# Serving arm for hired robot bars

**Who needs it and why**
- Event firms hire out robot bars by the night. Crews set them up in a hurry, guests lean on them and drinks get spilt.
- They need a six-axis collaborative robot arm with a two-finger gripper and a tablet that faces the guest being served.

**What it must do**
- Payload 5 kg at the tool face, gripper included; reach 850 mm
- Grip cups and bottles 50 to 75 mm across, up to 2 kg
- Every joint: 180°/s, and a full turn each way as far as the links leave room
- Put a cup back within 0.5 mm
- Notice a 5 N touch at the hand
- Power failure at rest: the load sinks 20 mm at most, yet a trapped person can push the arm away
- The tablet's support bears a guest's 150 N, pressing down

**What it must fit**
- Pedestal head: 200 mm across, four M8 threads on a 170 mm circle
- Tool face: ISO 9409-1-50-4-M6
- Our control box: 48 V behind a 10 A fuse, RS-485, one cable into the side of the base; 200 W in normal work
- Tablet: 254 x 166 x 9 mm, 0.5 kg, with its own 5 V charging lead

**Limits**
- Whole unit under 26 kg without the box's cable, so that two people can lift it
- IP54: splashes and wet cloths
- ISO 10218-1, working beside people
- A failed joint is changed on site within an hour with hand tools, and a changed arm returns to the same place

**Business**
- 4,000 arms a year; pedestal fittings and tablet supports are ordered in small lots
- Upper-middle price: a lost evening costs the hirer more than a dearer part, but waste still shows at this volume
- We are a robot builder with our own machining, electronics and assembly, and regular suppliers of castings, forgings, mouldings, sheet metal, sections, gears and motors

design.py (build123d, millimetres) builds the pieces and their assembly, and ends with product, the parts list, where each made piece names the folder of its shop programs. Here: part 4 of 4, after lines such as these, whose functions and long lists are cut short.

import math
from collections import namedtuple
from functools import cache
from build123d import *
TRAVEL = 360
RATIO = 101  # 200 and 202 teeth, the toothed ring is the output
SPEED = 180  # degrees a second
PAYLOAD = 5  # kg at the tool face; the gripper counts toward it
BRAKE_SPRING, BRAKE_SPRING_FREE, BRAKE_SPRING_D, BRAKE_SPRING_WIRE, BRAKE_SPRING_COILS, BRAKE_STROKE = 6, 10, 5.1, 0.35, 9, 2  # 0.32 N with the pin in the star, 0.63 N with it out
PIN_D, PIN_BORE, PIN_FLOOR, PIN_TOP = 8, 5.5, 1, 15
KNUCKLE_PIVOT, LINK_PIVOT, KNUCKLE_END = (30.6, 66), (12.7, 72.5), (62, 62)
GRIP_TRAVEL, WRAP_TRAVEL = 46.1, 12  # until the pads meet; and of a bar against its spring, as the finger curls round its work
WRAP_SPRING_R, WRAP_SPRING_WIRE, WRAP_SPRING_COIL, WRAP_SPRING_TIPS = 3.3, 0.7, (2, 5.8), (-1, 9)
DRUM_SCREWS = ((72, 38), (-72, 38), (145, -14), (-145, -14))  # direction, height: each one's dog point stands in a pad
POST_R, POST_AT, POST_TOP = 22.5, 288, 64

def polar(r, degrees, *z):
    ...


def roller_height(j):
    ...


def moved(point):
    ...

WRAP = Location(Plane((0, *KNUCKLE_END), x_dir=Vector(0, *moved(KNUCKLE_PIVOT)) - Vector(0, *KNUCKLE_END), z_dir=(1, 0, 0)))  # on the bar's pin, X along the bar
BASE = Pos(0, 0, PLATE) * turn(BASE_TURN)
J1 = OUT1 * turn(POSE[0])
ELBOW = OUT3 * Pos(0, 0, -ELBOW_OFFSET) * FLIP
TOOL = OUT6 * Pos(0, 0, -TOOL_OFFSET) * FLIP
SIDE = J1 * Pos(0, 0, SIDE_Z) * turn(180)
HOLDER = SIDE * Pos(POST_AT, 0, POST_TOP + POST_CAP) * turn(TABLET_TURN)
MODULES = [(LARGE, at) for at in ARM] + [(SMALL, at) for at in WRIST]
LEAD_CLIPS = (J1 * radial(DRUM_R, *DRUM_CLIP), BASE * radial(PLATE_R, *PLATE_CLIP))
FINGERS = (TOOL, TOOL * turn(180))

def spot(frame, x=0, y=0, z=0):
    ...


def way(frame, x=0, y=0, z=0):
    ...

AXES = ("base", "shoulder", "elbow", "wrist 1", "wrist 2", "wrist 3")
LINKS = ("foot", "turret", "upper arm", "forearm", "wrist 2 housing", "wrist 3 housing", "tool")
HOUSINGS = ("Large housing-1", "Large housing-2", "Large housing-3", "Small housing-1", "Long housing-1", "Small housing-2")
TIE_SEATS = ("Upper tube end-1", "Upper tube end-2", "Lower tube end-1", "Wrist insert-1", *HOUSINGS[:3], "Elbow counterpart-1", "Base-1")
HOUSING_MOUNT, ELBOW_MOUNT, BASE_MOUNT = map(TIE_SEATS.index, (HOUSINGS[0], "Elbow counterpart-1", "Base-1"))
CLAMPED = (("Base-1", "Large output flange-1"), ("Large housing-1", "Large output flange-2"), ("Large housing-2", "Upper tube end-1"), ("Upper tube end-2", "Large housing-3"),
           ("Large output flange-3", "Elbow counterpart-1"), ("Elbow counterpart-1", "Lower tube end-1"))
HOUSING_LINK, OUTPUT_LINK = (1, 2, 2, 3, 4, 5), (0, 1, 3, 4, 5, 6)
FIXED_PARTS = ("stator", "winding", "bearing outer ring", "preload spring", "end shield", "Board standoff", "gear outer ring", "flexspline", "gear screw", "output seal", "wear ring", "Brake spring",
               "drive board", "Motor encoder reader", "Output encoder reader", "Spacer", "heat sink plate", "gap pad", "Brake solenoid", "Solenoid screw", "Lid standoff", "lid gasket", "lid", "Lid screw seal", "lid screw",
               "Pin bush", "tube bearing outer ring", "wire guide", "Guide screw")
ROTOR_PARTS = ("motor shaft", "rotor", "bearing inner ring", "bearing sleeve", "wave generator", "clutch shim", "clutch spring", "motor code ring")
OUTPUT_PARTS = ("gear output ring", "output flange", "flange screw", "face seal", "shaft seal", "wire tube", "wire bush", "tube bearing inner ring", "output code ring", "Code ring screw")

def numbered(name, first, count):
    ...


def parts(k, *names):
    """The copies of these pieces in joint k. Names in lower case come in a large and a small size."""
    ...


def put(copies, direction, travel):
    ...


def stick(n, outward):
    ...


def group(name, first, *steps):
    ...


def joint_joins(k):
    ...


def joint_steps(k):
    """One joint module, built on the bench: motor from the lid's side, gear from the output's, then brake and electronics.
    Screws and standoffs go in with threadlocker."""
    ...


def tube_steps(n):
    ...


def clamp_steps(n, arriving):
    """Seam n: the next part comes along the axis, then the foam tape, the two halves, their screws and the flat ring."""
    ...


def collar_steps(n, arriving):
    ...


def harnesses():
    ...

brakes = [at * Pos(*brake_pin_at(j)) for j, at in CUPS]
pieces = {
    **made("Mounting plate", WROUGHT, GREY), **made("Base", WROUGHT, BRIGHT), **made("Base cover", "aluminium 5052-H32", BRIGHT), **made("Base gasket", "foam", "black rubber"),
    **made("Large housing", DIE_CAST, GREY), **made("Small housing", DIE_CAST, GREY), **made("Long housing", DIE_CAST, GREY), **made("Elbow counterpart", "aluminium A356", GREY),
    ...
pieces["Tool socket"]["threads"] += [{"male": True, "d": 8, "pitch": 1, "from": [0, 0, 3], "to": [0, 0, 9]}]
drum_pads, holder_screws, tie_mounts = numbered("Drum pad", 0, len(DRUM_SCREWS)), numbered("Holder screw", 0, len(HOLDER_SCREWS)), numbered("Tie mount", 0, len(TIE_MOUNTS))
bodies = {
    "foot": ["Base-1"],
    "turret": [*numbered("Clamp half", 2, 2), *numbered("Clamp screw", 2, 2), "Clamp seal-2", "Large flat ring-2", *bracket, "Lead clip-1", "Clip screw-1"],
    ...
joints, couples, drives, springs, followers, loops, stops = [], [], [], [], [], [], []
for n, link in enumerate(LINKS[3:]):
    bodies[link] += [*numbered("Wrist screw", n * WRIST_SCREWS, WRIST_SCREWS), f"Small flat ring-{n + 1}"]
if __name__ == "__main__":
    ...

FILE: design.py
    for k, (name, (j, at)) in enumerate(zip(AXES, MODULES)):
        carrier, hinge = LINKS[HOUSING_LINK[k]], {"type": "hinge", "at": spot(at, z=roller_height(j)), "axis": way(at, z=1)}
        bodies[carrier] += [HOUSINGS[k], *(mount for mount, seat in zip(tie_mounts, TIE_SEATS) if seat == HOUSINGS[k]), *parts(k, *FIXED_PARTS)]
        bodies[LINKS[OUTPUT_LINK[k]]] += parts(k, *OUTPUT_PARTS)
        bodies[f"{name} rotor"] = parts(k, *ROTOR_PARTS)
        bodies |= {f"{name} brake star": parts(k, "brake star", "clutch lining"), f"{name} brake pin": parts(k, "Brake pin"), f"{name} armature": parts(k, "Brake armature")}
        stroke = {"type": "slide", "on": carrier, "at": spot(brakes[k]), "axis": way(at, z=1), "range": [0, BRAKE_STROKE]}
        joints += [{"name": name, "on": LINKS[k], "moves": LINKS[k + 1], "range": [-TRAVEL, TRAVEL], **hinge},
                   {"name": f"{name} rotor", "on": carrier, "moves": f"{name} rotor", **hinge},
                   {"name": f"{name} clutch", "on": f"{name} rotor", "moves": f"{name} brake star", "holds_by": [parts(k, "clutch shim")[1], parts(k, "clutch lining")[0]], **hinge},
                   {"name": f"{name} brake", "moves": f"{name} brake pin", **stroke}, {"name": f"{name} solenoid", "moves": f"{name} armature", **stroke}]
        followers.append({"joint": f"{name} brake", "between": parts(k, "Brake pin", "Brake armature"), "toward": 1})
        couples.append({"follows": f"{name} rotor", "drive": name, "ratio": RATIO if OUTPUT_LINK[k] > HOUSING_LINK[k] else -RATIO, "between": parts(k, "wave generator", "gear output ring"), "unit": True})
        drives.append({"joint": name, "by": parts(k, "stator", "rotor"), "rated": j.torque[0], "peak": j.torque[1], "speed": SPEED, "brake": True})
        springs.append({"copy": f"Brake spring-{k + 1}", "from": [carrier, spot(brakes[k], z=PIN_FLOOR)], "to": [f"{name} brake pin", spot(brakes[k], z=PIN_FLOOR + BRAKE_SPRING)]})
    for n, (name, at) in enumerate(zip(("grip", "counter grip"), FINGERS), 1):
        axis = way(at, x=1)
        bodies |= {f"knuckle {n}": [f"Gripper knuckle-{n}", f"Gripper spring-{n}"], f"bar {n}": [f"Gripper bar-{n}"], f"link {n}": [f"Gripper link-{n}"],
                   f"finger {n}": [f"Gripper finger-{n}", f"Fingertip-{n}", f"Finger pad-{n}"]}
        joints += [{"name": name, "type": "hinge", "on": "tool", "moves": f"knuckle {n}", "at": spot(at, 0, *KNUCKLE_PIVOT), "axis": axis, "range": [0, GRIP_TRAVEL]},
                   {"name": f"wrap {n}", "type": "hinge", "on": f"knuckle {n}", "moves": f"bar {n}", "at": spot(at * WRAP), "axis": axis, "range": [-WRAP_TRAVEL, 0]},
                   {"name": f"link {n}", "type": "hinge", "on": "tool", "moves": f"link {n}", "at": spot(at, 0, *LINK_PIVOT), "axis": axis},
                   {"name": f"finger {n}", "type": "hinge", "on": f"bar {n}", "moves": f"finger {n}", "at": spot(at, 0, *moved(KNUCKLE_PIVOT)), "axis": axis}]
        stops.append({"joint": f"wrap {n}", "at": 0, "between": [f"Gripper bar-{n}", f"Gripper knuckle-{n}"]})
        followers.append({"joint": f"wrap {n}", "between": [f"Gripper bar-{n}", f"Gripper knuckle-{n}"], "toward": 1})
        springs.append({"copy": f"Gripper spring-{n}", "from": [f"knuckle {n}", spot(at * WRAP, 0, WRAP_SPRING_R, WRAP_SPRING_TIPS[0])], "to": [f"bar {n}", spot(at * WRAP, 0, -WRAP_SPRING_R, WRAP_SPRING_TIPS[1])]})
        loops.append({"between": [f"finger {n}", f"link {n}"], "at": spot(at, 0, *moved(LINK_PIVOT)), "axis": axis})
    joints.append({"name": "gripper worm", "type": "hinge", "on": "tool", "moves": "gripper worm", "at": spot(TOOL, z=KNUCKLE_PIVOT[1]), "axis": way(TOOL, z=1)})
    couples += [{"follows": "gripper worm", "drive": "grip", "ratio": 50, "between": ["Gripper worm-1", "Gripper knuckle-1"], "unit": True},
                {"follows": "counter grip", "drive": "gripper worm", "ratio": 1 / 50, "between": ["Gripper knuckle-2", "Gripper worm-1"], "unit": True}]

    above, below, ahead, behind = [0, 0, 1], [0, 0, -1], way(TOOL, z=1), way(TOOL, z=-1)
    gripper = ["Gripper body-1", "Gripper lamp-1", "Palm pad-1", "Gripper worm-1", *(copy for n in (1, 2) for part in ("knuckle", "bar", "link", "finger") for copy in bodies[f"{part} {n}"])]
    order = [
        *(step for k in range(6) for step in joint_steps(k)),
        group("base cover", ["Base cover-1"], put(["Base gasket-1"], above, 20)),
        group("base", ["Base-1"], put(["Arm socket gasket-1"], way(BASE, x=1), 20), put(["Arm socket-1"], way(BASE, x=1), 40), put(["Earth screw-1"], below, 100), stick(BASE_MOUNT, way(BASE, z=-60)),
              put(["@base cover"], below, 20), put(numbered("Cover screw", 0, 3), below, 20)),
        group("upper tube", ["Upper tube-1"], *tube_steps(0), *tube_steps(1)),
        group("lower tube", ["Lower tube-1"], *tube_steps(2), *tube_steps(3)),
        group("elbow counterpart", ["Elbow counterpart-1"], stick(ELBOW_MOUNT, way(ELBOW, x=30))),
        group("spider", ["Sensor spider-1"], put(numbered("Hub pin", 0, 2), ahead, 20), put(["Gauge foil-1"], behind, 20)),
        group("tool flange", ["Tool flange-1"], {"put": ["Tool seal-1"], "in_place": "opened"}),  # the O-ring is stretched over the rim
        group("tool end", ["Sensor housing-1"], put(["@spider"], ahead, 40), put(numbered("Spider screw", 0, 4), behind, 50), put(["@tool flange"], ahead, 30),
              put(numbered("Hub screw seal", 0, 4), ahead, 30), put(numbered("Hub screw", 0, 4), ahead, 30),
              put(["Tool board-1"], behind, 40), put(numbered("Tool board screw", 0, 2), behind, 40), put(["Tool socket gasket-1"], way(TOOL, x=1), 20), put(["Tool socket-1"], way(TOOL, x=1), 20)),
        group("bracket", ["Drum-1"], put(["Side tube-1"], way(SIDE, x=1), 30), put(["End cap-1"], way(SIDE, x=1), 20), put(["Post-1"], above, 30), put(["Post cap-1"], above, 20)),
        {"put": ["Mounting plate-1"]}, put(numbered("Base pin", 0, 2), above, 20), put(["@base"], above, 30), put(numbered("Base bolt", 0, 4), above, 110),
        *(step for n, part in enumerate(("@base joint", "@shoulder joint", "@upper tube", "@elbow joint", "@elbow counterpart", "@lower tube")) for step in clamp_steps(n, part)),
        *(step for n, part in enumerate(("@wrist 1 joint", "@wrist 2 joint", "@wrist 3 joint", "@tool end")) for step in collar_steps(n, part)),
        *(put(parts(k, name), way(at, z=1), 70) for k, (_, at) in enumerate(MODULES) for name in ("lid gasket", "lid", "Lid screw seal", "lid screw")),
        put(["Tool pin-1"], ahead, 20), put(["Gripper coupling-1"], ahead, 20), put(numbered("Coupling screw", 0, 4), ahead, 30), put(["Tool plug-1"], way(TOOL, x=1), 20),
        put(gripper, ahead, 30), put(numbered("Gripper screw", 0, 4), ahead, 80),
        *(put([pad], way(J1, *polar(1, a)), 15) for pad, (a, _) in zip(drum_pads, DRUM_SCREWS)), put(["@bracket"], above, 115), *(put([f"Drum screw-{n}"], way(J1, *polar(1, a)), 15) for n, (a, _) in enumerate(DRUM_SCREWS, 1)),
        put(["Tablet holder-1"], above, 20), put(holder_screws, above, 20), put(["Tablet-1", "Tablet screen-1"], way(HOLDER, x=1), 170),
        *(put([f"{name}-{n}"], way(at, z=1), 20) for n, at in enumerate(LEAD_CLIPS, 1) for name in ("Lead clip", "Clip screw")),
    ]

    product = {
        "name": "Six-axis collaborative arm with gripper and tablet",
        "yearly": 4000,  # of the arm; the plate and the tablet bracket come from an integrator in far smaller lots
        "pieces": pieces,
        "bodies": bodies,
        "joins": [
            *(join for k in range(6) for join in joint_joins(k)),
            *([pin, "Mounting plate-1", "press"] for pin in numbered("Base pin", 0, 2)), *([pin, "Sensor spider-1", "press"] for pin in numbered("Hub pin", 0, 2)),
            ["Base gasket-1", "Base cover-1", "glue"],
            *([end, "Upper tube-1", "glue"] for end in numbered("Upper tube end", 0, 2)), ["Lower tube end-1", "Lower tube-1", "glue"], ["Wrist insert-1", "Lower tube-1", "glue"],
            *([mount, end, "glue"] for mount, end in zip(tie_mounts, TIE_SEATS)), *([pad, HOUSINGS[0], "glue"] for pad in drum_pads),
            *([tape, flange, "glue"] for tape, pair in zip([*numbered("Clamp seal", 0, 5), "Elbow clamp seal-1"], CLAMPED) for flange in pair),
            ["Gauge foil-1", "Sensor spider-1", "glue"], ["Tablet-1", "Tablet holder-1", "clamp"],
            ["Side tube-1", "Drum-1", "weld"], ["End cap-1", "Side tube-1", "weld"], ["Post-1", "Side tube-1", "weld"], ["Post cap-1", "Post-1", "weld"],  # TIG
        ],
        "joints": joints,
        "stops": stops,
        "loops": loops,
        "couples": couples,
        "springs": springs,
        "followers": followers,
        # 5 kg at 850 mm ask 92 N m of the shoulder, and 106 stretched right out with the gripper on top: over the gear's life rating, within its 108 on average.
        # The motor holds that with 6.9 A, and lifts it through a gear of 75% with 9.2 A, for seconds at a time.
        # The wrist gears' 11 N m on average allow 5 kg with its centre up to about 75 mm from the tool face, or 3.3 kg between the finger pads.
        "drives": [*drives, {"joint": "grip", "by": ["Gripper body-1", "Gripper worm-1"], "rated": 10, "peak": 20, "speed": 80}],
        "tools": [{"on": "Tool flange-1", "at": spot(TOOL), "payload_kg": PAYLOAD}],
        "harnesses": harnesses(),
        "order": order,
        "show": [
            {"move": {"base": -25, "shoulder": -40, "elbow": 5, "wrist 1": -8, "wrist 2": -19, "wrist 3": 3.5}, "seconds": 1.4},
            {"move": {"grip": 26}, "seconds": 0.5},
            {"move": {"base": -60, "shoulder": -30, "elbow": 20, "wrist 1": 17, "wrist 2": -45}, "seconds": 1.2},
            {"move": {"base": 25, "shoulder": -60, "elbow": 25, "wrist 1": -8, "wrist 2": 0}, "seconds": 1.6},
            {"move": {"grip": 0}, "seconds": 0.5},
            {"move": {"base": 0, "shoulder": 0, "elbow": 0, "wrist 1": 0, "wrist 2": 0, "wrist 3": 180}, "seconds": 1.4},
        ],
        "stands": False,
        "mounted": ["Mounting plate-1"],
        "spec": {"grams": 23100, "volts": 48, "watts": 200, "ip": 54,
                 "loads": [{"on": "Post cap-1", "newtons": 150, "way": [0, 0, -1], "at": spot(SIDE, POST_AT, 0, POST_TOP)}]},  # a guest leans on the tablet
    }
